**Kick-off: walking warrior robot**

Our customer, a toy brand, wants a battery-driven humanoid robot figure that walks, talks and flashes lights, for children from five up. It sells the toy under its own name and we have it made under contract. The character is an armoured warrior with a helmet and a gun over each shoulder, in two main colours.

**What it must do**
- Walk forward by itself on smooth, level floors and tables at 40 mm/s or more, with its arms swinging. It must stop by itself within 30 s.
- Stay upright while it walks, whatever way the child has set the arms.
- Let the child turn the head and hands and raise each arm. A raised arm must stay up with a 30 g weapon in the fist. The brand's weapons exist already; their handles need a hole of 10 x 13.6 mm, open at both ends.
- Survive a child who holds the legs or arms while it walks.

**Limits**
- 380 mm tall, and at most 240 mm wide with the arms down, to suit the shelf box.
- At most 1.1 kg with batteries.
- 6 V from AA cells, which only a tool can reach; about 2 W when walking.
- ASTM F963. We look hardest at its pull test: 67 N for 10 s on anything a child can grip.
- Used indoors, dry, at room temperature.

**Business**
- 60,000 a year.
- It is an inexpensive toy, so cost matters a great deal, in pieces and in assembly minutes. Tools may cost what this volume pays back.
- The maker is a general toy factory with its own tool room. It moulds, blows and casts plastics and zinc, paints, prints, sews and packs, and has long assembly lines. Suppliers nearby do sheet metal, wire, turned parts, springs, rubber, paper goods, motors and electronics.

Please come back with a layout, the drive and a list of what must be tested.

## Design

## What the brief asks of the mechanism

Three cases size the toy.
- **Walking:** 1.1 kg, or 10.8 N, at 40 mm/s.
- **Pulling:** 67 N at a boot, 170 mm below the hip, is 11.4 N m. At a fist, 123 mm from the shoulder, it is 8.2 N m.
- **Holding:** a 60 g arm and a 30 g weapon, stretched out, ask about 0.08 N m at the shoulder.

## How a tall toy walks without falling

| Gait | At 380 mm | Verdict |
|---|---|---|
| Lifted steps | The weight must lean over one boot at each step, which takes a second, sideways motion at the ankles | Easier to tip, costs more |
| Driven wheels, still legs | Stable and cheap | Does not walk |
| Both boots stay down and slide in turn on rollers that only turn forward | Treads stand up to 40 mm out on both sides | Chosen |

Each boot has two 16 mm rollers. A weighted pawl falls into 14 ratchet teeth, so the boot grips on its back stroke and rolls on its forward one.

If the boots were fixed to the legs, a swing of 4.9° would dip a toe by 5 mm. So each leg is one side of a parallelogram: a rod of the same 170 mm length runs 17.5 mm behind it, from frame to boot, and keeps body and sole level.

The four cells (92 g) could sit in the back. In the boots they lie about 280 mm lower, which brings the centre of mass down by 92 x 280 / 810 = 32 mm. The price is a pair of leads through each leg.

## One motor for legs and arms

A second motor for the arms would add a gear train and wiring. Instead, one crank lies 35 mm above the hips. Two eccentrics with 3 mm throw, half a turn apart, work in slotted levers on the legs. A pin in each eccentric rocks a shoulder through a link: 3.5 mm on a 20 mm lever gives 10° each way.

**Stroke:** 170 x 3 / 35 = 14.6 mm each way, so 58 mm of travel per turn.

**Gearing:** a size 130 motor runs at 9,200 rpm with 0.7 mN m. Stages of 3, 3.6, 3.6 and 4 make 156 to 1, so the crank turns at 59 rpm with 0.07 N m at 65% efficiency.

| Load on the crank | N m |
|---|---|
| Drag of the sliding boot, 0.3 N x 29 mm | 0.009 |
| Speeding up the body, 0.6 N x 14.6 mm | 0.009 |
| Lifting the body as the legs come upright, 10.8 N x 0.6 mm | 0.007 |
| Arms held straight out, one forward and one back, 2 x 0.08 x 3.5 / 20 | 0.028 |
| **Needed / available** | **0.05 / 0.07** |

The motor body is 25 mm long, but the gearbox is only 22.6 mm wide inside, because the leg levers stand close beside it. The motor therefore stands upright and drives a crown wheel.

**When the legs are held:** a toothed face clutch slips. Its spring gives 24 N at release, so 24 N x 5.6 mm x tan(30° + 11°) = 0.12 N m, and up to 0.15 with the gear's own friction. The motor's stall is estimated at 0.21 N m or more at the crank, so the clutch gives first. The motor also has its own resettable fuse.

## Hips and shoulders under the pull test

The legs hang on one steel shaft through the gearbox. At 5 mm, 11,400 N mm / 12.3 mm³ = 930 MPa; at 4 mm it would be 1,800. So it is 5 mm, in tempered bolt steel, though a lower grip asks for 6 (see Weak spots).

Each arm turns on a stub of its shoulder hub, with a second bearing 21 mm further out. A fist pulled sideways loads these with 8.2 / 0.021 = 390 N. A spring presses a ring of 24 teeth into the arm, which holds about 0.25 N m against the 0.08 needed. If the arm is pulled straight out it can move some 8 mm until this spring is solid. That is more than the outer bearing's 4.5 mm, so whether the arm slips back onto it must be tested. If it does not, the spring cap's rim must run 4 mm further out.

Head and fists turn on flanged pegs trapped between shell halves, with ledges of 2.3 and 1.8 mm. A squeezed O-ring gives the friction.

## Pieces, materials and processes

At 60,000 a year, moulds pay for themselves, and machining is kept to the crank shaft. The colours are in the plastic, so there is no painting.

| Pieces | Material | Process | What it asks of the shape |
|---|---|---|---|
| Armour, boots, gearbox, levelling rods | ABS | Injection moulding | Halves about 2 mm thick, drafted, cored out behind thick details; side cores only for the boot uppers' pin and peg holes |
| Visor, chest lens | PC | Injection moulding, polished | Flanges behind their windows |
| Pinion, compound gears, clutch disc, eccentrics, links, hubs, detents, spring caps, rollers, pawls | Acetal | Injection moulding | Bores on core pins |
| Crown wheel, output gear | PA6 | Injection moulding | Three of the four meshes then pair unlike plastics |
| Treads | Natural rubber | Rubber moulding | Plain rings, stretched on |
| Crank, hip shaft, ankle pins | 23MnB4 | Cold heading | Collar, reduced ends or heads; the crank's flats and groove are ground |
| Link pins | C10C | Cold heading | A shoulder |
| Rod shaft; axles | 23MnB4; C10C | Cut wire | Chamfers |
| Cell contacts | Phosphor bronze | Stamping | Leaf, tag or both in one piece |
| Springs | Spring steel | Coiling | Closed ends |
| Labels; button pads | PET; foam | Die cutting | Flat outlines |
| Circuit board | FR4 | Etched and populated | Plugs on its back |

**Bought:** motor, cells, speaker, switches, lamps, fuses, capacitor, O-rings, E-clip, door screws, inserts and 52 tapping screws, all 2.6 mm and in three lengths.

## Leads through moving legs

Each boot sends two leads up inside its leg, through slotted ribs, with slack at ankle and hip. They pass between pegs on the gearbox to the board behind the belly. Plugs are alike only where they may change places. Each lead has 100 mm to spare, so the chest can lie open beside the back while it is plugged in.

## Assembly and service

1. Load shafts, gears and motor into the left gearbox half, close it and press on the eccentrics.
2. Lay rod and leads in the open leg halves and screw them shut. Pin on the boot upper, solder the leads to the base and close the boot.
3. Hang the legs on the hip shaft, press on the caps and pin the arm links.
4. Screw the gearbox into the back, lay in arms, head and guns, plug in the chest and close it.
5. Close the skirt, then fit waist pipes, patches, cells and doors.

The owner only opens the cell doors. Each has a captive M2.5 screw in a brass insert.

## Check against the brief

| Target | Verdict |
|---|---|
| 60,000 a year | Met: pieces are moulded, stamped, die-cut, headed, coiled or cut from wire; only the crank shaft is also ground |
| 380 mm tall | Met: 380 with the legs upright |
| 240 mm wide | Met: 210 over the shoulder discs |
| 1.1 kg | Estimated at 0.8 to 0.95; to be weighed |
| 40 mm/s | 57 in theory. A late pawl loses up to 3.6 mm a stroke and slot play 1.5, which leaves 47 if the treads do not slip. To be tested |
| Stops within 30 s | Met: the speech chip stops the motor after 20 s |
| Upright in any arm pose | Both arms stretched back shift the weight about 20 mm; the rear treads stand 36 mm back. Speeding up adds 0.6 / 10.8 of the height of the centre of mass, whose place at rest is not known yet. Both must be worked out, and the rear treads moved back in longer heels if the sum passes 36 mm. To be tested |
| Head, hands and arms set by hand | Met: head 30° each way, arms in steps of 15°, hands all round once the arm is raised clear of the hip |
| 30 g held up; handle hole | The clicks hold 0.25 against 0.08 N m, but friction in gears and wrist must hold too: to be tested. The hole is 10 x 13.6 mm at the seam and goes through; draft takes 0.2 mm off its height at the sides, which is too tight. Before the fist moulds are cut, it must be made 13.6 + 0.2 = 13.8 mm high at the seam and tried with the brand's handles; the model still has the 13.6 mm hole |
| Legs or arms held | Legs: the clutch slips below stall. Arms: the shoulder clicks give way first. To be tested |
| 6 V, about 2 W | Met for motor and lamps: 1.8 + 0.2 W. Speech comes on top; to be measured |
| Cells behind a tool | Met: a cross-recess screw holds each door |
| F963, 67 N | Not met on paper: the hip shaft must first be thicker and the elbow's post tips longer, and the leg's lever worked out (see Weak spots). Then to be tested, as must drops, torque, compression, sound and batteries |
| Low cost | Not costed: pieces, tools and assembly minutes must be priced before release |
| Talks, flashes; helmet, guns, two colours | Met: speaker, four lamps, a gun on each shoulder, cream and black |
| Indoors, dry, room temperature | Met: ABS softens only near 90 °C |

**Weak spots**
- A boot pulled sideways at the ankle takes the hip shaft to 930 MPa, about the yield of a 10.9 bolt. Near the sole, 200 mm below the hip, it is 1,090 and the shaft bends. It must become 6 mm thick: 67 x 200 / 21.2 = 630 MPa.
- A boot pulled fore and aft at the end of a stride puts 67 x 170 / 35 = 325 N on the leg's lever, and the clutch cannot relieve it there. Work out the stress beside the lever's slot, where the ABS is 5.3 x 2.8 mm, and thicken it if need be. Test this first.
- A fist pulled fore and aft while the upper arm is held presses one 5.2 mm post tip into its 1.2 mm deep socket at the elbow with about 230 N, or 37 MPa, and ABS yields at about 40. Tip and socket must be 2 mm deep, for 22 MPa.
- Play of 0.1 mm in each rod eye lets the body pitch by 0.2 / 17.5, or 0.65°.
- The sole clears the floor by only 1.5 mm, so carpet is out.
- All rollers run free forward, so the toy rolls down a slope.

design.py (build123d, millimetres) builds the pieces and their assembly, and ends with product, the parts list, where each made piece names the folder of its shop programs. Part 1 of 5:

FILE: design.py
"""CB II walking toy robot, 380 mm: one motor swings its legs and arms, and ratchet rollers in the boots carry it forward.

x points to the robot's left, y backward, z up. Most shells are a skin less a room: the cavity forms the one, the core the other.
"""

import math
from functools import cache
from itertools import pairwise

from build123d import *


# Mouldings
WALL = 2
RIB = 1.4
DRAFT = 1  # degrees
PIN_DRAFT = 0.6  # on posts, ribs and bores
PLAY = 0.3  # between mouldings that move
FRONT, BACK = 1, -1  # halves of head, torso and skirt
OUTER, INNER = 1, -1  # halves of the limbs
LEFT, RIGHT = 1, -1

# Skeleton. Heights on torso, skirt and drive count from the waist
ANKLE_Z, LEG_LENGTH = 35, 170
LEG_X, BOOT_X = 32.5, 36
HIP_Y, ROD_Y, HIP_Z = -3, 14.5, -45  # pivots of leg and levelling rod
CRANK_RISE, THROW = 35, 3  # crank above the hips
CRANK_Z = HIP_Z + CRANK_RISE
CRANK_ANGLE = 35
SHOULDER_X, SHOULDER_Z, ARM_LEAN = 77.3, 52, 2
TORSO_TOP = 73
CANNON_X = 43.3
SHAFT_D, AXLE_D, RUN = 3, 2, 0.15  # steel shafts, and their play in moulded holes
HIP_SHAFT_D, HIP_END_D, SHAFT_CHAMFER, LEAD_IN = 5, 4.2, 0.3, 0.6
LABEL_T, LABEL_R = 0.15, 0.5

# Screw posts, for 2.6 mm tapping screws
SCREW_D = 2.6
PILOT_D, PILOT_DEPTH = 2.05, 18
CLEAR_D = 2.9
POST_D = 5.6
SPIGOT, SPIGOT_D = 1.2, 5.2  # a post's tip, which enters the other half
WELL_D, WELL_POST_D, WELL_FLOOR = 5.5, 8.2, 1.6
DOWEL_D = 2  # of the pins that keep the seams flush
TONGUE = 3  # thickness of the tongues at elbow and waist

# Head
HELMET = [(5, 15.3, 19.5, 17), (11, 17.5, 22, 20), (19, 19.5, 24, 22.5), (29, 20.3, 25.5, 24), (38, 19.5, 24, 23), (44, 17, 21, 20), (50, 11.5, 14.5, 14), (53, 6, 7.5, 7.5), (54, 2.5, 3, 3)]
CREST = [(43.8, 4.6, 27, 21), (49, 4.6, 27, 18), (53, 4.5, 23, 14), (56, 4.5, 16, 8), (57, 4.5, 9, 4)]
CREST_POCKET = (-2.5, 2.5, 45, 48.6)
EARS = [(9.5, 18, 4), (13, 21.7, 7), (18, 24.5, 9), (26, 25.6, 10), (33, 24.3, 9.8), (37, 22, 9)]
EAR_PANEL = [(14, 22.6, 3), (18, 25.3, 5), (26, 26.4, 5.5), (32, 25.4, 5.5)]
EAR_NOTCHES = [(20.9, 32.8, 8.9), (21.6, 27.3, 9.1), (21.5, 23.8, 9), (21.1, 20.3, 8.6), (19.8, 16, 7.6)]  # x, z, floor
BROW = [(17, 29), (15.8, 38.3), (4.8, 38.6), (4.2, 44.8)]
BROW_PROUD = 1.2
CHEEK_EDGE = [(5, 5.5), (9.5, 5.5), (13, 22.5), (9, 22.5)]
FACE = [(6.8, 2), (10.8, 21.3), (17.3, 24.3), (17.3, 30.5)]
FACE_RIDGE, FACE_SLOPE = 21.5, 0.58  # the visor's two facets
MOUTH = [(0, -24.6, 19), (11, -17.5, 19), (0, -20.8, 4), (8, -16.8, 4), (11, -5, 19.6), (8, -5, 4)]
MOUTH_BARS = (12.5, 15.5)
CHIN = [(3.5, 2.6, 21.5), (5, 2.9, 23), (9, 2.7, 24), (11, 1.6, 23)]
CHIN_SLOTS = (5.2, 6.7, 8.2)
VISOR = [(8.6, 19.9), (10, 22.5), (12.2, 25.3), (11.3, 29.6)]
VISOR_T = 1.4
VISOR_LINES = [[(6.6, 20.5), (7.4, 20.5), (7.4, 25), (10.5, 27.5), (10, 28.1), (7, 25.7), (4, 28.1), (3.5, 27.5), (6.6, 25)]]
EYE_Y, EYE_Z = 12.5, 24.5  # mouth of the lamp socket
SMALL_LAMP_D, LAMP_D = 3, 5
LAMP_LENGTH, LAMP_LEGS, LAMP_PITCH = {SMALL_LAMP_D: 5.2, LAMP_D: 8.6}, 4, 2.5
NECK_D = 31
NECK_PEG_D, NECK_LENGTH, NECK_FLANGE_D = 22, 3.5, 27
NECK_RANGE, NECK_LUG = 30, 4
HEAD_SCREWS, HEAD_DOWELS = [(0, 10, 20), (0, 39, 22)], [(22.6, 26)]
RING_CORD, RING_SQUEEZE = 1.5, 0.25  # O-rings that hold neck and wrists by friction

# Torso
YOKE = [(57, 35), (59.5, 38), (59.5, 66), (55, 70.5)]
YOKE_TOP, YOKE_END = 70.5, 59.5
YOKE_DEPTH = {FRONT: 19, BACK: 38}
YOKE_FRONT, YOKE_CHAMFER = [(49, 40.5), (53.5, 45), (53.5, 63), (49, 68)], 7
WAIST_Z = -0.7
FLANK = [(WAIST_Z, 33.5), (3, 34), (12, 36.5), (24, 43), (36, 47.5), (40, 48)]
BELLY_Y = 15  # the belly panel stands on the torso this far ahead of the seam
CHEST = [(34, 40, 50), (40, 38, 50), (46, 36.5, 49), (53, 35.5, 44.5), (60, 34, 39), (66, 32, 32.5), (71, 29, 26.5), (TORSO_TOP, 27, 23.5)]
NAPE = [(60, 30, 30), (68, 29, 28), (TORSO_TOP, 27, 23)]
BACKPACK, BACKPACK_DEPTH = (-32, 32, 9, 66), 41
COLLAR = [(18, 68), (18, 80), (21, 80), (21.4, 85), (23.6, 85), (24, 79.7), (26.5, 79.5), (30.5, 74), (38, 70), (38, 68)]
COLLAR_T = 4
PLATE, PLATE_Y = [(22, 42.7), (48, 42.7), (51.8, 46.7), (51.8, 61.8), (47, 65.6), (22, 65.6)], 25.5
PLATE_LABEL = [(26.8, 63), (45.2, 62.8), (48.5, 59.7), (48.5, 49.2), (45.4, 46), (32.5, 46)]
BADGE_AT, BADGE_FACING = (20.5, -42, 49.5), (0.38, -0.92, 0.1)
BADGE = [(-1.8, 8), (3.2, 8), (9, -5), (7.6, -6.8), (-5, -6.8), (-9, 0)]
BADGE_LABEL = [(-1, 5.8), (2, 5.8), (6.2, -4.2), (-3.6, -4.6), (-6.3, -0.2)]
LENS_Z, LENS_Y, LENS_D, BEZEL_D = 52.6, 46, 6.4, 9.4
LENS_FLANGE_D = 7.4
EMBLEM = [(6.6, 49), (6.8, 56), (5, 62), (2, 65.2)]
STUD_X, STUD_Z, STUD_Y, STUD_D = 8, 64.7, 35.8, 4
HOSE_FOOT, HOSE_HEAD, HOSE_FACING = (9.6, -41.6, 52), (18.5, -24, 67), (0.2, -0.68, 0.7)
HOSE_D, HOSE_RIBS, HOSE_PITCH, HOSE_BOW = 8.2, 10, 2.4, 1.3
HOSE_PLATE = [(22.5, -3.9), (22.5, 3.9), (28.3, 4.4), (31.5, -5.4)]
BELLY = [(-5, 30, 22.3), (3, 32, 27), (12, 34, 30.3), (24, 36.5, 33), (35, 38, 34), (48, 38, 33.5)]  # z, half width, depth
BELLY_EDGE = [(0, 46), (4, 45.3), (8, 43.2), (14, 39.5), (21, 37.1), (30, 36), (44, 35.3)]
BELLY_DENTS = [(28.2, 26.8, 1.9), (27.3, 20.6, 2.7), (27.8, 15.3, 1.8)]  # x, z, half width
BELLY_SCOOP = [(27.5, 38), (21.8, 21), (27, 6)]
BELT_EDGE = [(44, WAIST_Z), (25, WAIST_Z), (16, -2.6)]
BUTTONS = [(31, 49), (8.5, 44.5)]  # height, and seat ahead of the seam
RING_D, RING_H, RING_SEAT, BUTTON_D = 21.6, 3.6, 1.2, 9.6
BUTTON_TRAVEL, FLANGE_T, BUTTON_STEM = 0.25, 1.2, 3
PAD_D, PAD_T, PAD_SQUEEZE = 3.5, 2, 0.7  # foam between button and switch, which takes up their tolerances
TORSO_SCREWS = [(34, 65, 19), (33, 27, BELLY_Y), (27, 8.5, BELLY_Y)]
TORSO_DOWELS = [(56.2, 39), (55, 66.4)]
BELLY_SCREWS = [(27, 16.5, 9.3)]
BOARD_SCREWS, BOARD_Y = [(11.5, 20, 10)], 35.2
WAIST_SCREWS = [(29, -9, 27)]
EAR_X, EAR_Y, EAR_T, EAR_HEIGHTS = 16.4, 5, 4, (16.5, 55)  # where the gearbox is screwed to the back
CRADLE_Y, LEAD_NOTCH_X = 13, 9  # the ribs of the back that hug the gearbox, and where the boots' leads pass them
LINK_GUARD = (16.9, 18.8, 42, 66)  # ribs in the chest between the spare leads and the arm links
HUB_D, HUB_START, HUB_END, HUB_PLATE = 16, 22.3, 60.3, 3
BEARING_WEB, BEARING_WEB_Y = (25.7, 27.3, 62, 72), 14  # joins each bearing rib of the chest to the wall above it
HUB_SLIDE = 3.4  # a hub is laid in this far out, and pushed home into its link
RIB_INSET = 0.7  # the chest's bearing ribs stand this far in, against their draft, to keep the hubs' pins in the links
CANNON_ROOT = (3.4, 5.4)  # half sizes in x and y
SPEAKER_Z, SPEAKER_D, GRILLE_PITCH, GRILLE_SLOT = 49, 28, 3.6, 1.8
SWITCH_Z, SWITCH_HOLES, SWITCH_TRAVEL, SWITCH_POST = 21, 19, 3, 5.5

# Skirt. Rows of a hip plate: x, its height at the seam, depth and height of its lower edge
HIP_PLATE = [(15, 2, 40, -38.6), (27, 1.5, 38.2, -32), (38, -1.8, 34.8, -26.1), (52, -11.2, 28.6, -18.8)]
PLATE_CURVE = {FRONT: [(0.45, 0.06), (0.83, 0.48)], BACK: [(0.65, 0.03), (0.97, 0.3)]}  # shares of its depth and drop
PLATE_DEPTH = {FRONT: 1, BACK: 0.86}
HIP_SIDE, HIP_SIDE_TURN, HIP_SIDE_LEAN = (50.7, 0, -10), 6, 0.05  # the flat side of a hip plate, from its top at the seam
HEM_BEVEL, HEM_LIP = (2.6, 4), (0.9, 1.5)  # how far the bevel runs in and down; how far the lip stands out, and its height
HIP_STRAP, STRAP_PROUD = [(32, -1), (32, 10.5), (42.3, 9.5), (43.8, 4), (53, 3.5), (53, -1)], 0.6  # over the seam: x, depth
SKIRT_TOP, BELT_BACK = -1.15, [(-17, 31, 24), (-9, 33.5, 26), (0, 34, 26.4)]
LEG_OPENING = (15, 24)
CREASE, CROTCH_LIP, BELT = (13.1, -49, -15.7), (12.7, -45, -48.5), (16, -39.5, -1.8)  # corners of the codpiece's front
COD_FLANK = [(25.5, -30, -1.6), (21.5, -34, -15.7), (18.3, -36.5, -49.5)]
CROTCH_Z, COD_BACK = -56, 0.76  # the depth of the back is a share of the front
SKIRT_DOWELS = [(10, CROTCH_Z + 2), (46.9, -17)]
COD_STUDS = [(16, -17.8), (15.4, -41.2)]
UPPER_PATCH, MIDDLE_PATCH, LOWER_PATCH = [(6.7, 0.25), (5.6, 8)], [(5.7, -12.3), (6.7, -0.25)], [(5.8, -32.6), (4.5, -26.7)]  # from the crease, along their facets
LOWER_PATCH_OUT = (6.2, -34.5)  # its bed runs out over the lip
PIPE_FOOT, PIPE_HEAD, PIPE_FACING = (24.5, -31.4, -7), (35.1, -6, 2.9), (0.92, -0.38, -0.05)
PIPE_BEND, PIPE_W, PIPE_T = 56, 10.6, 2.4  # radius of its back, which wraps the waist; width and thickness of its bed
RAM = [(0, 0.53, 2.5), (0.53, 0.74, 2.9), (0.74, 1, 3.3)]  # from and to as shares of its length, radius

# Left arm, from the shoulder axis on the seam. Rows: z, front, back, inner, outer, and how much higher the back lies
SHOULDER = [(-34, -7.5), (-25, -13), (26, -13), (41, -7.5), (41, 8), (37, 14), (-24.5, 14), (-31.5, 8.6)]
SHOULDER_TIP = [(-16, -8), (-10, -12), (12, -12), (18, -8), (16, 0), (10, 5), (-8, 5), (-14, 0)]
SHOULDER_INNER, SHOULDER_KNEE, SHOULDER_OUTER = SHOULDER_X - HUB_END, 11.5, 22.5
SHOULDER_LABEL = (-14, 7, 3, 13.9)  # on the sloping front
DISC_Z, DISC_D, DISC_X = -6.5, 22, 27.5
SHOULDER_HOSE = [(-28, -3.5, 6, 18.5), (-24, -5.5, 5, 20), (-21, -7, 5.4, 21.5), (-18, -8.5, 5.4, 23), (-15, -10, 5.4, 24.3)]  # y, z, diameter, tip
UPPER_ARM = [(-59.6, -24, 19, 13, 15, 16.6), (-46, -24, 21.5, 14.5, 16.5, 11), (-28, -24, 22, 15, 16.5, 4), (-9, -24, 22, 15.3, 16.5, 0)]
ARM_RIB, ARM_RIB_HALF = [(-26, -11), (-26, -46), (-20, -46), (-20, -11)], 3.8
ELBOW_TAB, ELBOW_TAB_HALF = [(-28.3, -44), (-28.5, -59.6), (-19.5, -57), (-19.5, -41.5)], 4.8
ARM_PANEL = [(-11, -12), (-11, -35), (-5, -42), (9, -38), (12, -12)]
ARM_BLOCKS, ARM_BLOCK_PITCH, ARM_KNOB_Z = 5, 6, -45
ARM_SCREWS, ARM_RING_D, ARM_RING_X = [(-15.5, 6.5, 15), (21, 3, 16), (0, -30, 17)], 9.5, 16.7
ARM_DOWELS, FOREARM_DOWELS, CAP_DOWEL = [(-21.3, -48), (18.7, -28)], [(-31.8, -71.5)], (25, 3.8)
CAP = [(0, 28.5, 12), (6, 28, 11.8), (11, 24.5, 10.5), (15, 16, 7.4), (17.3, 6, 3)]  # z, half length, half width
CAP_Y, CAP_Z = 8, 14.1
CAP_TAB, CAP_TAB_T = [(7, 1), (7, -2.3), (10, -2.3), (10, -4.2)], 2.4
STUB_D, STUB_FLATS, STUB_LENGTH = 13, 11, 23
SPRING_CAP_D, SPRING_CAP_SKIRT, SPRING_CAP_POST = 17, 3, 9
CLICKS, CLICK_HEIGHT, CLICK_RADII, DETENT_T = 24, 0.6, (8, 9.8), 2.4
FOREARM = [(-91.5, -41.5, -17.5, 13.2, 13.8, -14), (-81, -38.3, -6, 15.2, 17, -13), (-72, -35, 6, 16.3, 19, -7), (-66, -32, 17, 16.8, 19.8, 6), (-61.9, -29, 22, 16.2, 19, 19.7)]
GAUNTLET, GAUNTLET_HALF = [(-42.6, -90.7), (-37.2, -71), (-32, -67), (-28, -70), (-37, -92)], 9
CUFF_BAND = [(-36, -68), (-36, -65.6), (-5, -53.6), (-3, -58)]
FOREARM_PLATE = [(-25, -92), (-24, -78), (-14, -66), (1, -62), (4, -70), (-13, -91)]
FOREARM_STUDS = {OUTER: [(-12, -69, 21.3), (-19, -85, 18.6), (-27, -67, 15.6), (-29, -72.5, 14.9)], INNER: [(3, -72, 15.5), (-1, -78, 15.2)]}
ELBOW_POSTS, WRIST_SCREW = [(5, -59, 18), (-14, -68, 18)], (-18, -84, 16)
ELBOW_TONGUE = [(-18, -56), (-19.5, -71), (-13, -74), (10.5, -63), (10.5, -45)]
WRIST_AT, WRIST_ANGLE = (0, -29.5, -98.5), 30
WRIST_D, WRIST_LENGTH, WRIST_FLANGE_D = 14, 4.3, 18

# Left fist, from the wrist
FIST = [(-44, -22.6, 13.8, 19.6, 16.4), (-27, -22.6, 13.8, 19.6, 16.4), (-18.5, -22.3, 11.8, 19.5, 15.6), (-12, -20.6, 10, 18, 13.8), (-6, -17.4, 8.6, 15, 11.4), (-1.2, -14, 8, 11.4, 9.2)]
HAND_PLATE = [(-27.4, -12, 7, 16.8), (-25, -16.2, 9.6, 18.4), (-20, -17.6, 9.6, 18), (-12, -16, 7.6, 15.5), (-6, -13, 6.3, 13.2), (-1.2, -9.6, 5.8, 10.9)]  # z, front, back, height
FINGERS = [(-23.9, -35.7), (-13, -37.9), (-3, -39.2), (6.6, -39.8), (14.4, -39.7)]  # y and z of their sides, at the seam
KNUCKLE_SLOPE, FINGER_EDGE, FINGER_LAP = 30, 1.3, 0.3  # the fingers lap, and their rounded edges leave a groove
KNUCKLE_X, KNUCKLE_H, FINGER_ROOT = {OUTER: 16.7, INNER: 13}, 2, {OUTER: 19.8, INNER: 16.4}
FINGER_TIP = [(3, 7.7), (13.8, 8.6), (15.6, 17.5), (3, 18.8)]  # x, and height over the finger's bend
FOREFINGER_LEAN, FOREFINGER_TAPER = 0.055, {OUTER: 0.11, INNER: 0.03}
PALM_X, BALL_X, BALL_Z = 12.4, 18.4, -18.6  # the floor under the finger tips; where the ball of the thumb ends
THUMB = [([(-21.9, -17.6), (-17, -27.9), (-9.4, -23.4), (-10.6, -17.6)], 19.6), ([(-16.6, -27.6), (-5.6, -29.8), (-3.8, -27.4), (-5.8, -23), (-11.6, -21.6)], 18.2)]  # each joint from the side, and its height
THUMB_HOLLOW = [(-18.2, -15), (-18.2, -20), (-16, -25.2), (-7.2, -27.2), (-7.6, -24.8), (-12.2, -23.2), (-13, -15)]
TIP_HOLLOW, TIP_HOLLOW_X = (-3, 11.8, -30, -23.8), 12  # under the last two finger tips
SOCKET_W, SOCKET_H, SOCKET_Z = 10, 13.6, -20.7
CUFF_D = 29.5
FIST_DOWELS = [(-9, -8.5), (2.5, -9.5)]

# Cannon, from the foot of its post
MUZZLE_AT, CANNON_TILT = (0, -19, 17), 7
BARREL = [(3.6, 2.6), (7.9, 7.5), (8, 17.5), (6.8, 18), (6.8, 21.5), (8.3, 23), (8.3, 37), (7, 37.5), (6.8, 41)]  # radius, distance from the lamp's tip
CANNON_POST, CANNON_FOOT = (-4.6, 8, 4.2), (-6.5, 10, 6.3)  # front, back, half width
FEED_D, FEED_RIBS = 10.4, 6
CANNON_DOWELS = [(-3, 17.5), (14, 13)]

# Left leg, from the height of the hips on the seam. Rows: z, front, back, inner, outer
THIGH = [(-52, -26.5, 22, 19.3, 18.5), (-36, -28.3, 23, 20, 19), (-22, -29.3, 24, 19.5, 19), (-8, -29.7, 25, 16.3, 18.6), (6, -28.5, 24.5, 16.3, 16.5), (18, -23, 22, 16.3, 12.5)]
THIGH_HEM = [(-36, -24), (-27, -30), (-18, -42), (-9, -48.5), (6, -46), (30, -32)]
THIGH_RIDGE = [(-25, -28), (-16, -40), (-12.5, -38), (-18.5, -4), (-18.5, 12), (-20.5, 12)]
THIGH_SCOOP, THIGH_STUDS = [(-20, -16.5), (-11, -34), (-3, -39), (8, -34), (16, -16.5)], [(-9, -43), (5, -41)]
KNEE = [(-99, -16, 19.8, 12.5, 12.5), (-80, -21.5, 19.8, 14.3, 14.3), (-62, -25, 19.8, 15.5, 15.5), (-48, -26, 19.8, 16.5, 16.5), (-22, -26, 19.8, 16.5, 16.5)]
KNEE_CRADLES = (-70, -96.5)  # ribs of the shin that grip the thigh's lower end
KNEE_TAB, KNEE_TAB_HALF = [(-28.5, -47.5), (-30, -54.6), (-23, -54.6), (-23, -46.5)], 5.3
HIP_DISC_D, HIP_DISC_X, HIP_CAP_D, HIP_CAP_SEAT, HIP_CAP_H = 25, 22.5, 15, 17, 7
HIP_HOSE = [(-9, 14, 15.6), (-11.5, 11, 16.6), (-13, 7.6, 17.7), (-14, 4, 18.6), (-14.5, 0.3, 19.3), (-14.5, -3.5, 19.8), (-14, -7.2, 20.2), (-12.8, -10.7, 20.7), (-11, -14, 20.9), (-9, -17.3, 21), (-7.5, -20.8, 21), (-6.5, -24.4, 21)]  # y, z, tip
FORK_X, FORK_T, FORK_HALF = -16.8, 2.8, 12
ECCENTRIC_D = 13
ROD_W, ROD_T, ROD_HUB_D, ROD_HUB, ROD_RUN = 5, 4, 7, 16.7, 0.1
LEAD_Y, THIGH_CLIPS, SHIN_CLIPS = 6, (-12, -50), (-135,)  # the leads lie in slotted ribs, clear of the rod
THIGH_SCREWS, THIGH_DOWELS = [(-17, 8, 13), (-15, -11, 18)], [(21, 9), (21, -24), (-23, -40)]
KNEE_SCREW = (-5, -70, 23)
SHIN_SCREWS, SHIN_DOWELS = [KNEE_SCREW, (0, -158, 18)], [(23.9, -110), (21.8, -145), (-10.6, -124)]
ANKLE_BOSS_D, ANKLE_HALF = 7, 18.45  # spacers that fill the boot
SHIN = [(-177, -9, 21, 14, 20.6), (-142, -9.5, 25, 15, 20.6), (-107, -18, 27, 18, 20.3), (-88, -24, 26, 18.8, 19.5), (-70, -28.2, 23, 19, 19), (-44, -28.6, 21.6, 19.1, 19.1)]
GUARD = [(-104, -19.6, 11), (-75, -33, 13.2), (-60, -31.3, 12), (-44, -28.8, 9)]  # z, front, half width
CALF = [(-113, -14, 8, 17, 19), (-104, -19, 16, 22, 23.8), (-86, -22, 20, 25, 26), (-71, -19, 19, 23, 23.6), (-58, -13, 17, 20.5, 20.8), (-46, -8, 13, 18, 18)]
CALF_GROOVES = (-81, -89, -97)
SHIN_RIM = [(-40, -47), (-24.5, -47), (-17, -63), (-14, -63), (-9, -60.5), (-2, -60.5), (4, -62.5), (12, -67), (34, -68.5)]
GUARD_CORNER = [(9.2, -46), (15, -58.5), (25, -64), (25, -46)]
SHIN_PAD, SHIN_PAD_HALF = [(-21.5, -103), (-24.5, -94), (-18, -94), (-16, -103)], 5
SHIN_STRIP, SHIN_STRIP_HALF = (-27, -5, -137, -100), 4.4
SHIN_DASHES, SHIN_DASH_X = [(-12.5, -121), (-9, -133)], 7.5
KNOB_D, KNOB_X = 11.5, 24.3

# Boot, from the floor under its middle. Rows: z, half width, toe, half width of the toe's face, where the side turns in
SOLE_Z, SOLE_T, DECK_Z = 1.5, 2, 21
WELT_Y = 1  # where the toe part meets the heel
WELT = [(SOLE_Z - 2, 29.8, 60, 14.5, 38.6), (8, 29.4, 59.3, 14.8, 38), (15, 29, 57.6, 15.2, 36.8), (21, 28.5, 54.8, 15.7, 35.3), (28, 27.8, 50, 16, 33)]
WELT_TOP, WELT_EDGE = ((-52, 25.5), (-9, 22.4)), 1.6
TOE_BOW, TOE_CORNER = 2.7, 5.5  # how far the toe's face bulges, and how far each of its corners is rounded off
HEEL = [(20.7, -16), (20.7, 37), (14.5, 53)]
INSTEP = [(DECK_Z - 1.5, 25.8, 48, 15, 30), (25, 25.6, 47.1, 15, 29), (30, 25.4, 44, 15, 25.5), (39, 25, 36.3, 15, 18), (52, 21.2, 25.5, 15, 10.5), (62, 18.8, 18.6, 14.8, 7), (71, 17.4, 14.4, 14.5, 5)]
INSTEP_BOW, INSTEP_CORNER = 2, 3
INSTEP_RIM, INSTEP_ARCH = ((-7, 48), (-14, 68)), [(0, 67.6), (19, 60.5)]
PIP_X, PIP_Y, PIP_D, PIP_TOP = 10.3, -14.6, 2.4, 67.6
SCOOP_FLOOR, SCOOP = ((-43.8, 24), (-24.8, 45.5)), [(10.2, -9), (5.4, 28)]  # its floor from the side; half widths along it
SCOOP_FLARE = 53
TOE_TAB = [(-47.3, DECK_Z - 3), (-47, 27), (-40.6, 34.6), (-32, 32), (-36, DECK_Z - 3)]  # from the side
TAB_HALF, TAB_TAPER, TAB_FLANK = 7.3, 0.13, 0.45
QUARTER, QUARTER_TOP = [(21, -12.5), (21, 30), (18, 39), (12, 45)], 34
COVER_Y, COVER_Z, COVER_D, COVER_H, COVER_SPOKES = 12, 26, 42, 7.3, 6
CONE_DRUM, CONE_H, CONE_FACE_D = 4.5, 12, 26  # the cover on the outer side
BOOT_SCREWS, SPIGOT_LIFT = [(16.6, -37, 8), (14.3, 31, 10)], 0.2  # their posts enter the deck less deep, to leave it a floor
RIM_POCKET = (-50, DECK_Z + 1.5)  # cores out the rim of the toe: its back and its top
BAY = (14.8, -31, 25.3)  # half width, front, back: two AA cells, IEC R6, 49.2 to 50.5 long
CELL_X, CELL_Z, CELL_LENGTH = 7.35, 11.2, 50.3
DOOR_SCREW, DOOR_WELL, DOOR_SEAT, DOOR_TABS = (20.4, -24.5), 2.6, SOLE_Z + 4, (-5, 13)
CAPTIVE_D, CAPTIVE_LENGTH, CAPTIVE_WAIST, CAPTIVE_WAIST_D, CAPTIVE_HOLE = 2.5, 8, 5, 1.8, 2.1  # the door's screw, M2.5
INSERT_D, INSERT_LENGTH, INSERT_Z = 3.5, 4, 9
ROLLER_YS, ROLLER_D, ROLLER_W, PAWL_OFFSET, AXLE_LENGTH = (-47, 36.5), 16, 16, 11, 24
HOOD_Y, HOOD_Z, OPENING_BACK = 21.4, 25.7, 26.6  # front and top of the hood over the cells' tags
FUSE_PITCH, CLIP_Y = 5.1, 18.5

# Drive, from the crank axis. Gears are module 0.5, 3 x 3.6 x 3.6 x 4 = 156 to 1
MODULE, SHIFT, BACKLASH = 0.5, 0.3, 0.09
PINION_TEETH, CROWN_TEETH, WHEEL_TEETH, OUTPUT_TEETH = 10, 30, 36, 40
ZIGZAG = 30  # of the gear train, from upright
WHEEL_W, PINION_W, OUTPUT_W = 2.6, 4.8, 3.4
GEAR_HUB_D, GEAR_HUB = 3.9, 3.5
MOTOR_X, MOTOR_RISE = -3.5, 13  # the gearbox parts at the motor's axis; the motor's face stands above the crown wheel
CROWN_ROOT, CROWN_TIP, CROWN_T = 3.3, 2.15, 1.6  # root and tip from the motor's axis
CROWN_TOOTH = [(7.6, 1.2, 0.28), (8.6, 1.6, 0.16)]  # radius, width at root and tip
CROWN_D, CROWN_FLOAT = 18, 0.08  # a pad behind the mesh keeps the crown wheel in it
FIRST_X, SECOND_X, OUTPUT_X = -5.2, -2.3, 1.4  # where the wheels start along x
CLUTCH_TEETH, CLUTCH_RADII, CLUTCH_HEIGHT, CLUTCH_T = 12, (4.2, 7), 0.6, 2  # flanks of 30 degrees
COLLAR_D, COLLAR_X, COLLAR_W = 5, 9.6, 1.2  # upset on the crank shaft
CLIP_X, CLIP_GROOVE_D, CLIP_GROOVE_W, CLIP_D, CLIP_T = -10, 2.3, 0.8, 6, 0.6  # DIN 6799 2.3; the groove is widened for the wheel on its unloaded side
FLAT = 0.5  # depth of the flats that clock the eccentrics
CASE = [(-7, -41.5), (24, -41.5), (24, -26), (19.8, 12), (19.8, 44), (16, 50), (16, 72.3), (-12, 72.3), (-12, 50), (-18.8, 44), (-14, 16), (-14, -22)]
CASE_HALF, CASE_WALL, AXLE_X = 13, 1.7, -13.6
CASE_CLIPS, CASE_CLIP_Z = (-8, 10), 53  # pairs of pegs that hold the leads to its sides
CASE_SCREWS = [(-5.5, -19, 10), (13.5, -20, 10), (-11.4, 41, 10), (12.4, 41, 10)]
ECCENTRIC_X, ECCENTRIC_HUB, ECCENTRIC_T = 13.3, 2, 3.7
LINK_THROW, LINK_PHASE, LEVER, LINK_T, LINK_W = 3.5, -75, 20, 2.7, 4.4  # the arm's crank pin trails the leg's eccentric
PIN_D, PIN_TIP_D, PIN_TIP, PIN_HEAD_D, PIN_HEAD_H, LINK_RUN = 3, 2, 2.5, 4.5, 1, 0.2
CRANK_LENGTH, ROD_SHAFT_LENGTH, ANKLE_PIN_LENGTH = 35.6, 80, 42.6
PRESS, GEAR_RUN = 0.04, 0.15  # of steel in plastic. Round press seats are knurled, and no other bore passes over their crests, which add 0.16; drawn smooth
CLUTCH_SPRING = {"wire": 0.7, "outer": 5, "active_coils": 7, "free_length": 16.4}  # 24 N at release: with the gear's own friction it slips at 0.15 N m, or 0.11 freshly greased
DETENT_SPRING = {"wire": 1.4, "outer": 16.8, "active_coils": 3, "free_length": 22}  # holds 0.25 N m; the arm with its payload asks 0.08
CELL_SPRING = {"wire": 0.5, "outer": 4.6, "active_coils": 4, "free_length": 6.6}  # 3 to 6 N on the shortest and longest cell
RATCHET_TEETH, RATCHET_RADII, RATCHET_W, DRUM_D = 14, (5.1, 6.3), 3.5, 9.6
TREAD_BORE = DRUM_D - 0.6
PAWL_VANE, PAWL_LIFT = [(1.2, 1.2), (-3, 8.8), (-7.6, 9.6), (-7.6, 8.2), (-4.4, 5.9), (-1.9, 0.6)], 12.3  # its weight is five times the friction; the deck ends its lift
PAWL_HUB_D, PAWL_BITE = 4.4, 52  # the pawl lies on the ratchet at this angle from behind the roller

# Bought parts and electrics
MOTOR_D, MOTOR_FLATS, MOTOR_LENGTH, MOTOR_CAP, MOTOR_SHAFT = 20.1, 15.1, 25, 5, 9  # size 130
MOTOR_BOSS_D, MOTOR_BOSS_H, MOTOR_TAG, MOTOR_TAG_H = 6.1, 1.6, 6.6, 3
CELL_D = 14.3
CONTACT_T, CONTACT_W, CONTACT_FOOT, CONTACT_TOP = 0.25, 13.6, SOLE_Z + SOLE_T + 0.1, DECK_Z - WALL - 0.1
LEAF_W, LEAF_GAP, LEAF_ROOT, LEAF_START, LEAF_LENGTH, LEAF_LIP = 6, 1, 15, 0.4, 3, 2
LEAF_ANGLE, LIP_ANGLE, LEAF_RADIUS = 20, 50, 0.75
TAG_W, TAG_TOP, TAG_Z, TAG_HOLE = 3.6, DECK_Z + 3, DECK_Z + 1.55, 0.8
FUSE_D, FUSE_T, FUSE_LEG_D = 7.4, 3, 0.5
BOARD = [(12, 3), (17, 8), (17, 37), (8, 42)]
BOARD_T = 1.6
SWITCH_SIZE, SWITCH_PITCH, SWITCH_FLANGE = (15, 7, 7), 4, 0.6
PLUGS = {  # behind the board: x, z, ways, pitch. JST PH, and XH for the motor; only plugs that may change places are alike
    "left boot": (11.5, 13, 3, 2), "right boot": (-11.5, 13, 3, 2), "back": (0, 14.8, 4, 2), "motor": (12.2, 27, 2, 2.5),
    "visor": (-4, 38, 2, 2), "chest": (4, 38, 2, 2), "left cannon": (12.6, 33.4, 2, 2), "right cannon": (-12.6, 33.4, 2, 2),
}
PLUG_H, LEAD_D = 6, 0.8


def oval(full, flat=0):
    """An arch from (0, 0) over a crown at height 1 to (1, 0), as Bezier curves. full: 0.55 is an ellipse, 0.9 nearly square; flat: the share of its crown that is straight."""
    a = (1 - flat) / 2
    rise = [(0, 0), (0, full), (a * (1 - full), 1), (a, 1)]
    return arch([rise], [[(a, 1), (1 - a, 1)]] if flat else [])


def arch(rise, crown=()):
    """A symmetric arch from its rising curves and those of its crown."""
    return [*rise, *crown, *[[(1 - a, b) for a, b in curve[::-1]] for curve in rise[::-1]]]


def eased(rows, count, trim):
    """Rows at even steps, on curves that pass through the given ones and never overshoot them. trim shortens the run at each end, or lengthens it."""
    steps = [math.hypot(b[0] - a[0], max(abs(v - u) for u, v in zip(a[1:4], b[1:4]))) for a, b in zip(rows, rows[1:])]
    rates = [[(v - u) / h for u, v in zip(a, b)] for a, b, h in zip(rows, rows[1:], steps)]
    slopes = [rates[0], *([2 * p * q / (p + q) if p * q > 0 else 0 for p, q in zip(a, b)] for a, b in zip(rates, rates[1:])), rates[-1]]
    out = []
    for i in range(count):
        s, k = trim[0] + i * (sum(steps) - sum(trim)) / (count - 1), 0
        while k < len(steps) - 1 and s > steps[k]:
            s, k = s - steps[k], k + 1
        t, h = s / steps[k], steps[k]
        out.append([(1 + 2 * t) * (1 - t) ** 2 * a + t * (1 - t) ** 2 * h * p + t * t * (3 - 2 * t) * b + t * t * (t - 1) * h * q for a, b, p, q in zip(rows[k], rows[k + 1], slopes[k], slopes[k + 1])])
    return out


def swell(plane, rows, shape, side=1, grow=0, trim=(0, 0), count=10, ruled=False):
    """A lofted half body that stands on a parting plane. Each row (v, u0, u1, high) is an arch of that shape from (u0, v) to (u1, v); a fifth size lifts its second foot.
    Flanks and ends lean in by the draft. grow moves the surface out, or in for the room of a shell."""
    rows = [[*row, 0][:5] for row in rows]
    if ruled:
        ends = [eased(pair, 2, cut)[end] for pair, cut, end in ((rows[:2], (trim[0], 0), 0), (rows[-2:], (0, trim[1]), 1))]
        rows = [ends[0], *rows[1:-1], ends[1]]
    else:
        rows = eased(rows, count, trim)
    lean, sunk, wires = math.tan(math.radians(DRAFT)), 0.5, []
    for k, (v, u0, u1, high, lift) in enumerate(rows):
        before, after = rows[max(k - 1, 0)], rows[min(k + 1, len(rows) - 1)]
        run = after[0] - before[0] + (after[4] - before[4]) / 2
        slopes = [way * (after[i] - before[i]) / run for i, way in ((1, -1), (2, 1), (3, 1))]
        mean = 0 if ruled else sum(slopes) / 3
        shift = -grow * mean / math.hypot(1, mean)
        out = [grow * math.hypot(1, s) + s * shift for s in slopes]
        a, b = Vector(u0 - out[0], v + shift), Vector(u1 + out[1], v + lift + shift)
        along, across = (b - a).normalized(), (b - a).normalized().cross(Vector(0, 0, -1))
        steep, tilt = min(math.hypot(1, max(map(abs, slopes[:2]))), 3), 1 - 2 * k / (len(rows) - 1)

        def place(share, rise):
            h = rise * (high + out[2] + sunk) - sunk
            return plane.from_local_coords(a + (b - a) * share + (along * (1 - 2 * share) * steep + across * tilt) * lean * h + Vector(0, 0, side * h))

        curves = [[place(*point) for point in curve] for curve in [*shape, [(1, 0), (0, 0)]]]
        wires.append(Wire([Edge.make_bezier(*c) if len(c) > 2 else Edge.make_line(*c) for c in curves]))
    return half_of(Solid.make_loft(wires, ruled), plane, side)


def half_of(body, plane, side):
    return body.split(plane, Keep.TOP if side > 0 else Keep.BOTTOM)


def across(rows, side):
    """Rows (z, half width, front, back) of a body that is symmetric about x = 0, for its front or back half."""
    return [(z, -half, half, depths[0] if side == FRONT else depths[-1]) for z, half, *depths in rows]


def sideways(rows, side):
    """Rows (z, front, back, inner, outer, lift) of a limb, for its inner or outer half."""
    return [(z, front, back, outer if side == OUTER else inner, *lift) for z, front, back, inner, outer, *lift in rows]


def both(points):
    """A whole outline from its half beside the middle line."""
    return [*points, *[(-u, v) for u, v in points[::-1] if u]]


def pairs(points):
    """Each point and its mirror image."""
    return [(way * u, *rest) for u, *rest in points for way in (1, -1)]


def flipped(points, way):
    return [(way * u, *rest) for u, *rest in points]


def oblong(u0, u1, v0, v1):
    return [(u0, v0), (u1, v0), (u1, v1), (u0, v1)]


def outline(points, r=0, grow=0):
    """A flat face through the points, its corners rounded by r."""
    if sum(a[0] * b[1] - a[1] * b[0] for a, b in zip(points, [*points[1:], points[0]])) < 0:
        points = points[::-1]
    with BuildSketch() as sketch:
        Polygon(*points, align=None)
        if grow:
            offset(amount=grow, kind=Kind.INTERSECTION)
        if r:
            fillet(sketch.vertices(), r)
    return sketch.face()


def prism(plane, shape, start, end, draft=DRAFT, edge=0):
    """A face or outline drawn from height start over the plane to height end, narrowing by the draft; edge rounds its far rim."""
    face = plane.offset(start) * (shape if isinstance(shape, Face) else outline(shape))
    way = plane.z_dir * math.copysign(1, end - start)
    face = face if face.normal_at().dot(way) > 0 else -face
    with BuildPart() as body:
        extrude(face, abs(end - start), dir=way, taper=draft)
        if edge:
            fillet(body.faces().sort_by(Axis((0, 0, 0), way))[-1].edges(), edge)
    return body.solid()


def peg(plane, at, d, start, end, draft=PIN_DRAFT, edge=0):
    """A round post or core pin, d across at height start. It narrows toward height end by the draft, or widens if that is negative."""
    length = abs(end - start)
    foot = Plane(plane.from_local_coords((*at, start)), x_dir=plane.x_dir, z_dir=plane.z_dir * math.copysign(1, end - start))
    with BuildPart(foot) as post:
        if draft:
            Cone(d / 2, d / 2 - length * math.tan(math.radians(draft)), length, align=STANDING)
        else:
            Cylinder(d / 2, length, align=STANDING)
        if edge:
            fillet(post.faces().sort_by(Axis(foot.origin, foot.z_dir))[-1].edges(), edge)
    return post.solid()


def turned(profile, axis=Axis.Z, plane=Plane.XZ):
    """A body of revolution from its (radius, height) outline."""
    return Solid.revolve(plane * outline(profile), 360, axis)


def faceted(points, grow=0, edge=0):
    """The flat-faced body that the points span, shrunk by -grow, its edges rounded by edge."""
    with BuildPart() as body:
        ConvexPolyhedron(points)
        if grow:
            for face in body.faces():
                split(bisect_by=Plane(face.center(), z_dir=face.normal_at()).offset(grow), keep=Keep.BOTTOM)
        if edge:
            fillet(body.edges(), edge)
    return body.solid()


def cut(tools):
    """Takes bodies away from the part that is being built."""
    add(tools, mode=Mode.SUBTRACT)


def relief(body, stamps):
    """What the stamps cut out of a body: raised panels, when the body is a little larger than the skin."""
    return [solid for stamp in stamps for solid in (body & stamp).solids()]


@cache
def shell(skin, room):
    with BuildPart() as half:
        add(skin)
        cut(room)
    return half.part


def posts(plane, side, spots, face=-SPIGOT):
    """The posts that screws cut into, from their tips at height face. Each spot is (u, v, depth of the shell there)."""
    return [peg(plane, (u, v), POST_D, side * face, side * (deep + 8), -PIN_DRAFT) for u, v, deep in spots]


def spigots(plane, side, spots):
    return [peg(plane, (u, v), SPIGOT_D, -side * SPIGOT, 0, -PIN_DRAFT) for u, v, _ in spots]


def pilots(plane, side, spots, face=-SPIGOT):
    """Core pins for the screws' holes, with a lead-in."""
    pins = []
    for u, v, deep in spots:
        depth, r = min(deep - WALL - face, PILOT_DEPTH), PILOT_D / 2
        tip = Plane(plane.from_local_coords((u, v, side * face)), x_dir=plane.x_dir, z_dir=plane.z_dir * side)
        pins.append(tip * turned([(0, 0), (r + 0.35, 0), (r, 0.35), (r - depth * math.tan(math.radians(PIN_DRAFT)), depth), (0, depth)]))
    return pins


def well_posts(plane, side, spots, face=0):
    """The hollow posts at the bottom of which the screws' heads lie."""
    return [peg(plane, (u, v), WELL_POST_D, side * face, side * (deep + 8), -PIN_DRAFT) for u, v, deep in spots]


def wells(plane, side, spots, face=SPIGOT):
    return [peg(plane, (u, v), WELL_D, side * (face + WELL_FLOOR), side * (deep + 8), -PIN_DRAFT) for u, v, deep in spots]


def sockets(plane, side, spots, through=SPIGOT + WELL_FLOOR):
    """Core pins for the seat of a post's tip, with a lead-in, and for the screw's clearance hole."""
    r, hole = SPIGOT_D / 2 + 0.1, CLEAR_D / 2
    pin = turned([(0, 0), (r + 0.3, 0), (r, 0.3), (r, SPIGOT), (hole, SPIGOT), (hole, through), (0, through)])
    return [Plane(plane.from_local_coords((u, v, 0)), x_dir=plane.x_dir, z_dir=plane.z_dir * side) * pin for u, v, _ in spots]


def spigots_or_wells(plane, side, spots, threaded):
    """On a skin: the tips of its posts, or the wells for the screws' heads."""
    if threaded:
        add(spigots(plane, side, spots))
    else:
        cut(wells(plane, side, spots))


def screw_posts(plane, side, spots, threaded):
    """In a room: the posts with their holes."""
    cut((posts if threaded else well_posts)(plane, side, spots))
    add((pilots if threaded else sockets)(plane, side, spots))


def dowels(plane, side, spots):
    """Pins on one half of a pair, which taper to find their holes."""
    return [peg(plane, spot, DOWEL_D, 0, -side * DOWEL_D, edge=0.4) for spot in spots]


def dowel_posts(plane, side, spots, drilled):
    """In a room: the posts that carry the dowels, or their holes."""
    cut([peg(plane, spot, 2 * DOWEL_D + 0.2, 0, side * 40, -PIN_DRAFT) for spot in spots])
    if drilled:
        add([peg(plane, spot, DOWEL_D + 0.1, 0, side * (DOWEL_D + 0.6)) for spot in spots])


def tongue_sockets(plane, side, spots):
    """A tongue lies on the parting, between the posts of the shell that closes over it."""
    return sockets(plane, side, spots, TONGUE)


def beyond(body, plane, height=0):
    """What lies above a plane, raised by height."""
    return body.split(plane.offset(height), Keep.TOP)


def behind(body, plane, height=0):
    return body.split(plane.offset(height), Keep.BOTTOM)


def slab(x0, x1, y0, y1, z0, z1):
    return Solid.make_box(abs(x1 - x0), abs(y1 - y0), abs(z1 - z0), Plane((min(x0, x1), min(y0, y1), min(z0, z1))))


def polar(r, angle, about=(0, 0)):
    return about[0] + r * math.cos(math.radians(angle)), about[1] + r * math.sin(math.radians(angle))


def opposite(part):
    """The same piece for the robot's right side."""
    return part.mirror(Plane.YZ)


def label(points):
    with BuildPart() as film:
        extrude(outline(points, LABEL_R), LABEL_T)
    return film.part


STANDING = Align.CENTER, Align.CENTER, Align.MIN
ROUND, FULL, BOXY = oval(0.55), oval(0.68), oval(0.9)


def swivel(d, length, flange_d, top):
    """The (radius, height) outline of a peg below z = 0, with its O-ring groove and flange, up to the height top."""
    r, root, middle = d / 2, (d + PLAY) / 2 - RING_CORD + RING_SQUEEZE, -length / 2
    return [(0, -length - WALL), (flange_d / 2, -length - WALL + 0.3), (flange_d / 2, -length - 0.1), (r, -length), (r, middle - 1.05), (root, middle - 1), (root, middle + 1), (r, middle + 1.05), (r, top), (0, top)]


@cache
def face_facets(grow):
    """The wedge on whose two facets the visor lies."""
    ridge = FACE_RIDGE + grow * math.hypot(1, FACE_SLOPE)
    return prism(Plane.XY, [(0, -ridge), (ridge / FACE_SLOPE, 0), (-ridge / FACE_SLOPE, 0)], 0, 40, 0)


def face_recess(grow):
    with BuildPart() as recess:
        add(prism(Plane.XZ, outline(both(FACE), grow=-grow), 30, 5, 2))
        cut([face_facets(grow), faceted(pairs(MOUTH), grow)])
    return recess.part


EAR_SHAPE = arch([[(0, 0), (0, 0.5), (0.03, 0.85), (0.06, 1)]], [[(0.06, 1), (0.94, 1)]])
FLANK_SHAPE = arch([[(0, 0), (0.01, 0.4), (0.06, 1)]], [[(0.06, 1), (0.94, 1)]])


@cache
def helmet_skin(side):
    with BuildPart() as skin:
        add(swell(Plane.XZ, across(HELMET, side), ROUND, side, count=14))
        add(swell(Plane.XZ, across(EARS, side), EAR_SHAPE, side))
        add(swell(Plane.XZ, across(EAR_PANEL, side), FLANK_SHAPE, side, count=6))
        if side == FRONT:
            add(relief(swell(Plane.XZ, across(HELMET, side), ROUND, side, BROW_PROUD, count=14), [prism(Plane.XZ, both(BROW), 5, 30)]))
            add(relief(swell(Plane.XZ, across(HELMET[:5], side), ROUND, side, 0.6), [prism(Plane.XZ, flipped(CHEEK_EDGE, way), 12, 30) for way in (LEFT, RIGHT)]))
            cut(face_recess(0))
            add([prism(Plane.XY, [(0, -20.4 - z / 4), (2.8, -18.8 - z / 4), (0, -18 - z / 4), (-2.8, -18.8 - z / 4)], z - 0.4, z + 0.4, 0) for z in MOUTH_BARS])
            add(swell(Plane.XZ.offset(14), [(z, -half, half, front - 14) for z, half, front in CHIN], FULL, count=6))
            cut([prism(Plane.XZ, oblong(-1.4, 1.4, z - 0.4, z + 0.4), 25, 22.2 + z / 10, 0) for z in CHIN_SLOTS])
            cut([prism(Plane.XZ, oblong(x - 0.8, x + 0.8, z - 1.25, z + 1.25), 11, floor, 0) for x, z, floor in pairs(EAR_NOTCHES)])
        add(swell(Plane.XZ, across(CREST, side), oval(0.9, 0.6), side))
        if side == FRONT:
            cut(prism(Plane.XZ, oblong(*CREST_POCKET), 28, 24.4, 3))
        neck = turned([(0, 0), (NECK_D / 2 - 3, 0), (NECK_D / 2, 0.3), (NECK_D / 2 - 0.6, 6.5), (0, 6.5)]) + turned(swivel(NECK_PEG_D, NECK_LENGTH, NECK_FLANGE_D, 1))
        add(half_of(neck, Plane.XZ, side))
        if side == BACK:  # stop lug
            add(prism(Plane.XZ, oblong(-NECK_LUG / 2, NECK_LUG / 2, -NECK_LENGTH - WALL + 0.35, -NECK_LENGTH - 0.15), -NECK_FLANGE_D / 2 + 1, -NECK_FLANGE_D / 2 - 3))
            add(dowels(Plane.XZ, side, pairs(HEAD_DOWELS)))
        spigots_or_wells(Plane.XZ, side, HEAD_SCREWS, side == FRONT)
    return skin.part

@cache
def helmet_room(side):
    bore = NECK_PEG_D / 2 - 3
    with BuildPart() as room:
        add(swell(Plane.XZ, across(HELMET, side), ROUND, side, -WALL, trim=(WALL, 2), count=14))
        add(swell(Plane.XZ, across(EARS, side), EAR_SHAPE, side, -WALL, trim=(4, WALL)))
        add(swell(Plane.XZ, [(z, -2.6, 2.6, deep - 4.5) for z, _, _, deep in across(CREST, side)[:3]] + [(55, -2.6, 2.6, 7)], BOXY, side, trim=(WALL if side == FRONT else 0, 0), count=6))  # the crest has a floor where it overhangs the brow
        add(half_of(turned([(0, -NECK_LENGTH - 3), (bore, -NECK_LENGTH - 3), (bore, 2), (NECK_D / 2 - 2.8, 2.2), (NECK_D / 2 - 2.8, 8), (0, 8)]), Plane.XZ, side))
        if side == FRONT:
            cut(face_recess(-WALL))
            add(prism(Plane.XZ, both(VISOR), 8, 23) & face_facets(0.5))
        screw_posts(Plane.XZ, side, HEAD_SCREWS, side == FRONT)
        dowel_posts(Plane.XZ, side, pairs(HEAD_DOWELS), side == FRONT)
    return room.part


def make_helmet_front():
    return shell(helmet_skin(FRONT), helmet_room(FRONT))


def make_helmet_back():
    return shell(helmet_skin(BACK), helmet_room(BACK))


def make_visor():
    """Two tinted facets that fill the window, on a flange that is cemented behind it; a socket takes the lamp."""
    return shell(visor_skin(), visor_room())


def visor_skin():
    with BuildPart() as skin:
        add(prism(Plane.XZ, outline(both(VISOR), grow=1.3), 6, 23) & face_facets(-WALL))
        add(prism(Plane.XZ, outline(both(VISOR), grow=-0.3), 6, 23) & face_facets(-0.5))
        add([prism(Plane.XZ, flipped(line, way), 8, 23, 0) & face_facets(-0.2) for line in VISOR_LINES for way in (LEFT, RIGHT)])
    return skin.part


def visor_room():
    with BuildPart() as room:
        add(face_facets(-WALL - VISOR_T))
        add(prism(Plane.XZ, oblong(-18, 18, 0, 40), 0, 8.5, 0))
        cut(peg(Plane.XZ, (0, EYE_Z), SMALL_LAMP_D + 2.6, EYE_Y, 20, -PIN_DRAFT))
        add(peg(Plane.XZ, (0, EYE_Z), SMALL_LAMP_D + 0.1, EYE_Y, EYE_Y + 4.6, 0))
    return room.part


BELLY_SHAPE = arch([[(0, 0), (0.19, 0.77)]], [[(0.19, 0.77), (0.36, 1.077), (0.64, 1.077), (0.81, 0.77)]])
BELLY_PLANE = Plane.XZ.offset(BELLY_Y)


def seat_plane(foot, head, facing, way):
    """The flat seat of a hose or pipe, with x along it."""
    foot, head, facing = (Vector(way * p[0], *p[1:]) for p in (foot, head, facing))
    along = (head - foot).normalized()
    return Plane(foot, x_dir=along, z_dir=facing - along * facing.dot(along))


def seat_pocket(plane, points):
    """What clears a seat, both square to it and along the pull."""
    wider = [plane.from_local_coords(v.center()) + Vector(0, -14, 0) for v in outline(points, grow=0.4).vertices()]
    return ConvexPolyhedron([plane.from_local_coords((*p, h)) for p in points for h in (0, 8)] + wider, mode=Mode.PRIVATE)


def seat_backing(plane, points, depth, grow=0):
    """A seat's outline, drawn along y by depth and widening for draft."""
    return Solid.make_loft([(Pos(0, y, 0) * plane.location * outline(points, grow=grow + abs(y) * 0.03)).outer_wire() for y in (0, depth)], True)


def hose_seat(way):
    r, (end, inner), (far, outer) = HOSE_D / 2 + 0.3, *HOSE_PLATE[2:]
    points = [(-2.4, 2.8), (0, r - 0.3), (7, r + HOSE_BOW), (14, r + HOSE_BOW), (end + 0.4, inner + 0.4), (far + 0.4, outer - 0.4), (0, 0.4 - r), (-1.8, -3)]
    return [(u, way * v) for u, v in points]


def badge_plane(way):
    facing = Vector(way * BADGE_FACING[0], *BADGE_FACING[1:])
    return Plane((way * BADGE_AT[0], *BADGE_AT[1:]), x_dir=Vector(0, 0, 1).cross(facing), z_dir=facing)


def badge(way, grow=0):
    face = [badge_plane(way).from_local_coords((way * u, v, 0)) for u, v in BADGE]
    middle = sum(face, Vector()) / len(face)
    return faceted([tuple(p) for p in face + [middle + (p - middle) * 1.25 + Vector(0, 22, 0) for p in face]], grow, 0 if grow else 0.6)


def belly_window(grow):
    """The outline of the belly panel, under the arched edge of the chest."""
    with BuildSketch() as window:
        with BuildLine():
            edge = Spline([(x, z + grow) for x, z in flipped(BELLY_EDGE[:0:-1], -1) + BELLY_EDGE])
            Polyline(edge @ 1, *[(x, z - grow) for x, z in both(BELT_EDGE)], edge @ 0)
        make_face()
    return window.face()


def belly_opening(grow, start=52, end=BELLY_Y):
    """That outline, drawn from one depth to another and narrowing by the draft."""
    taper = abs(end - start) * math.tan(math.radians(DRAFT))
    return Solid.make_loft([(Plane.XZ.offset(deep) * belly_window(size)).outer_wire() for deep, size in ((start, grow), (end, grow - taper))], True)


def flank(side, grow=0):
    depth = BELLY_Y if side == FRONT else 26
    return swell(Plane.XZ, [(z, -half, half, depth) for z, half in FLANK], FLANK_SHAPE if side == FRONT else BOXY, side, grow, trim=(-1, 0) if grow else (0, 0))


def yoke_front(grow):
    sections = (YOKE, 0, 0), (YOKE, YOKE_CHAMFER + grow / 3, 0.2), (YOKE_FRONT, YOKE_DEPTH[FRONT] + grow, -grow / 3)
    return Solid.make_loft([(Plane.XZ.offset(deep) * outline(both(points), 2 + grow / 2, grow - inset)).outer_wire() for points, deep, inset in sections], True)


def bearing_pin(start, end, d):
    return peg(Plane.YZ, (0, SHOULDER_Z), d, start, end, 0)


def cut_shared_openings(side):
    """In the room of either torso half: bearing ribs, the seats of neck, shoulder hubs and cannons, and the dowels' posts. The chest's ribs lock the hubs in."""
    rib = HUB_START + HUB_PLATE + PLAY + (HUB_SLIDE if side == BACK else -RIB_INSET)
    ribs = [prism(Plane.XZ, oblong(way * (rib + 0.5), way * (rib + 2.7), SHOULDER_Z - 11.5, SHOULDER_Z + 11.5), side * 45, 0, PIN_DRAFT) for way in (LEFT, RIGHT)]
    webs = [prism(Plane.XZ, oblong(way * (rib + 1), way * YOKE_END, SHOULDER_Z - 1, SHOULDER_Z + 1), side * 45, side * (HUB_D / 2 + 1.2), PIN_DRAFT) for way in (LEFT, RIGHT)]  # they take a pull on the arm
    cut([*ribs, *webs, prism(Plane.XZ, oblong(-14.5, 14.5, TORSO_TOP - NECK_LENGTH - 0.3, TORSO_TOP + 3), side * 34, 0, 0.8)])
    seats = [peg(Plane.XY, (0, 0), NECK_PEG_D + PLAY, TORSO_TOP - 6, TORSO_TOP + 1, 0)]
    for way in (LEFT, RIGHT):
        seats += [bearing_pin(way * rib, way * (rib + 4), HUB_D + 0.9), bearing_pin(way * (YOKE_END - 4), way * (YOKE_END + 1), HUB_D + 0.35)]
        seats.append(slab(way * CANNON_X - CANNON_ROOT[0] - 0.1, way * CANNON_X + CANNON_ROOT[0] + 0.1, -CANNON_ROOT[1] - 0.1, CANNON_ROOT[1] + 0.1, YOKE_TOP - 4, YOKE_TOP + 1))
    add([half_of(seat, Plane.XZ, side) for seat in seats])
    dowel_posts(Plane.XZ, side, pairs(TORSO_DOWELS), side == BACK)


def torso_screws(side):
    return [(x, z, deep if side == FRONT else 38) for x, z, deep in pairs(TORSO_SCREWS)]


@cache
def chest_skin():
    with BuildPart() as skin:
        add(yoke_front(0))
        add(swell(Plane.XZ, across(CHEST, FRONT), ROUND, count=12))
        add([prism(Plane.XZ, outline(flipped(PLATE, way), 1.5), 17, PLATE_Y, 3, 1) for way in (LEFT, RIGHT)])
        cut([prism(Plane.XZ, outline(flipped(PLATE_LABEL, way), 0.6, 0.2), PLATE_Y - 0.2, PLATE_Y + 0.1, 0) for way in (LEFT, RIGHT)])
        add([badge(way) for way in (LEFT, RIGHT)])
        cut([Solid.extrude(badge_plane(way).offset(-0.4) * outline(flipped(BADGE_LABEL, way), 0.5, 0.35), (0, -1, 0)) for way in (LEFT, RIGHT)])
        add(relief(swell(Plane.XZ, across(CHEST, FRONT), ROUND, grow=1.4, count=12), [prism(Plane.XZ, outline(both(EMBLEM), 1.5), 25, 55)]))
        add(relief(swell(Plane.XZ, across(CHEST[:5], FRONT), ROUND, grow=0.8, trim=(0.3, 0)), [belly_opening(2.2, 24, 53)]))  # rolled edge
        spike = faceted(pairs([(1.4, -47.3, LENS_Z + 3), (0.5, -41, LENS_Z + 10.3), (2, -36, LENS_Z + 3), (0.9, -34, LENS_Z + 10.5)]))
        wings = prism(Plane.XZ, outline(both([(4, LENS_Z - 1.7), (7.8, LENS_Z - 0.6), (7.8, LENS_Z + 0.6), (4, LENS_Z + 1.7)])), 41, LENS_Y + 1.1)
        bezel = peg(Plane.XZ, (0, LENS_Z), BEZEL_D + 0.4, 38, LENS_Y + 1.5, 2, 0.8)
        add([spike, wings, bezel, *[peg(Plane.XZ, (way * STUD_X, STUD_Z), STUD_D, 28, STUD_Y, edge=1.6) for way in (LEFT, RIGHT)]])
        seats = [(seat_plane(HOSE_FOOT, HOSE_HEAD, HOSE_FACING, way), hose_seat(way)) for way in (LEFT, RIGHT)]
        add([seat_backing(*seat, 6) for seat in seats])
        cut([seat_pocket(*seat) for seat in seats])
        cut(belly_opening(0.75))
        add(flank(FRONT))
        add(spigots(Plane.XZ, FRONT, torso_screws(FRONT)) + dowels(Plane.XZ, FRONT, pairs(TORSO_DOWELS)))
    return skin.part
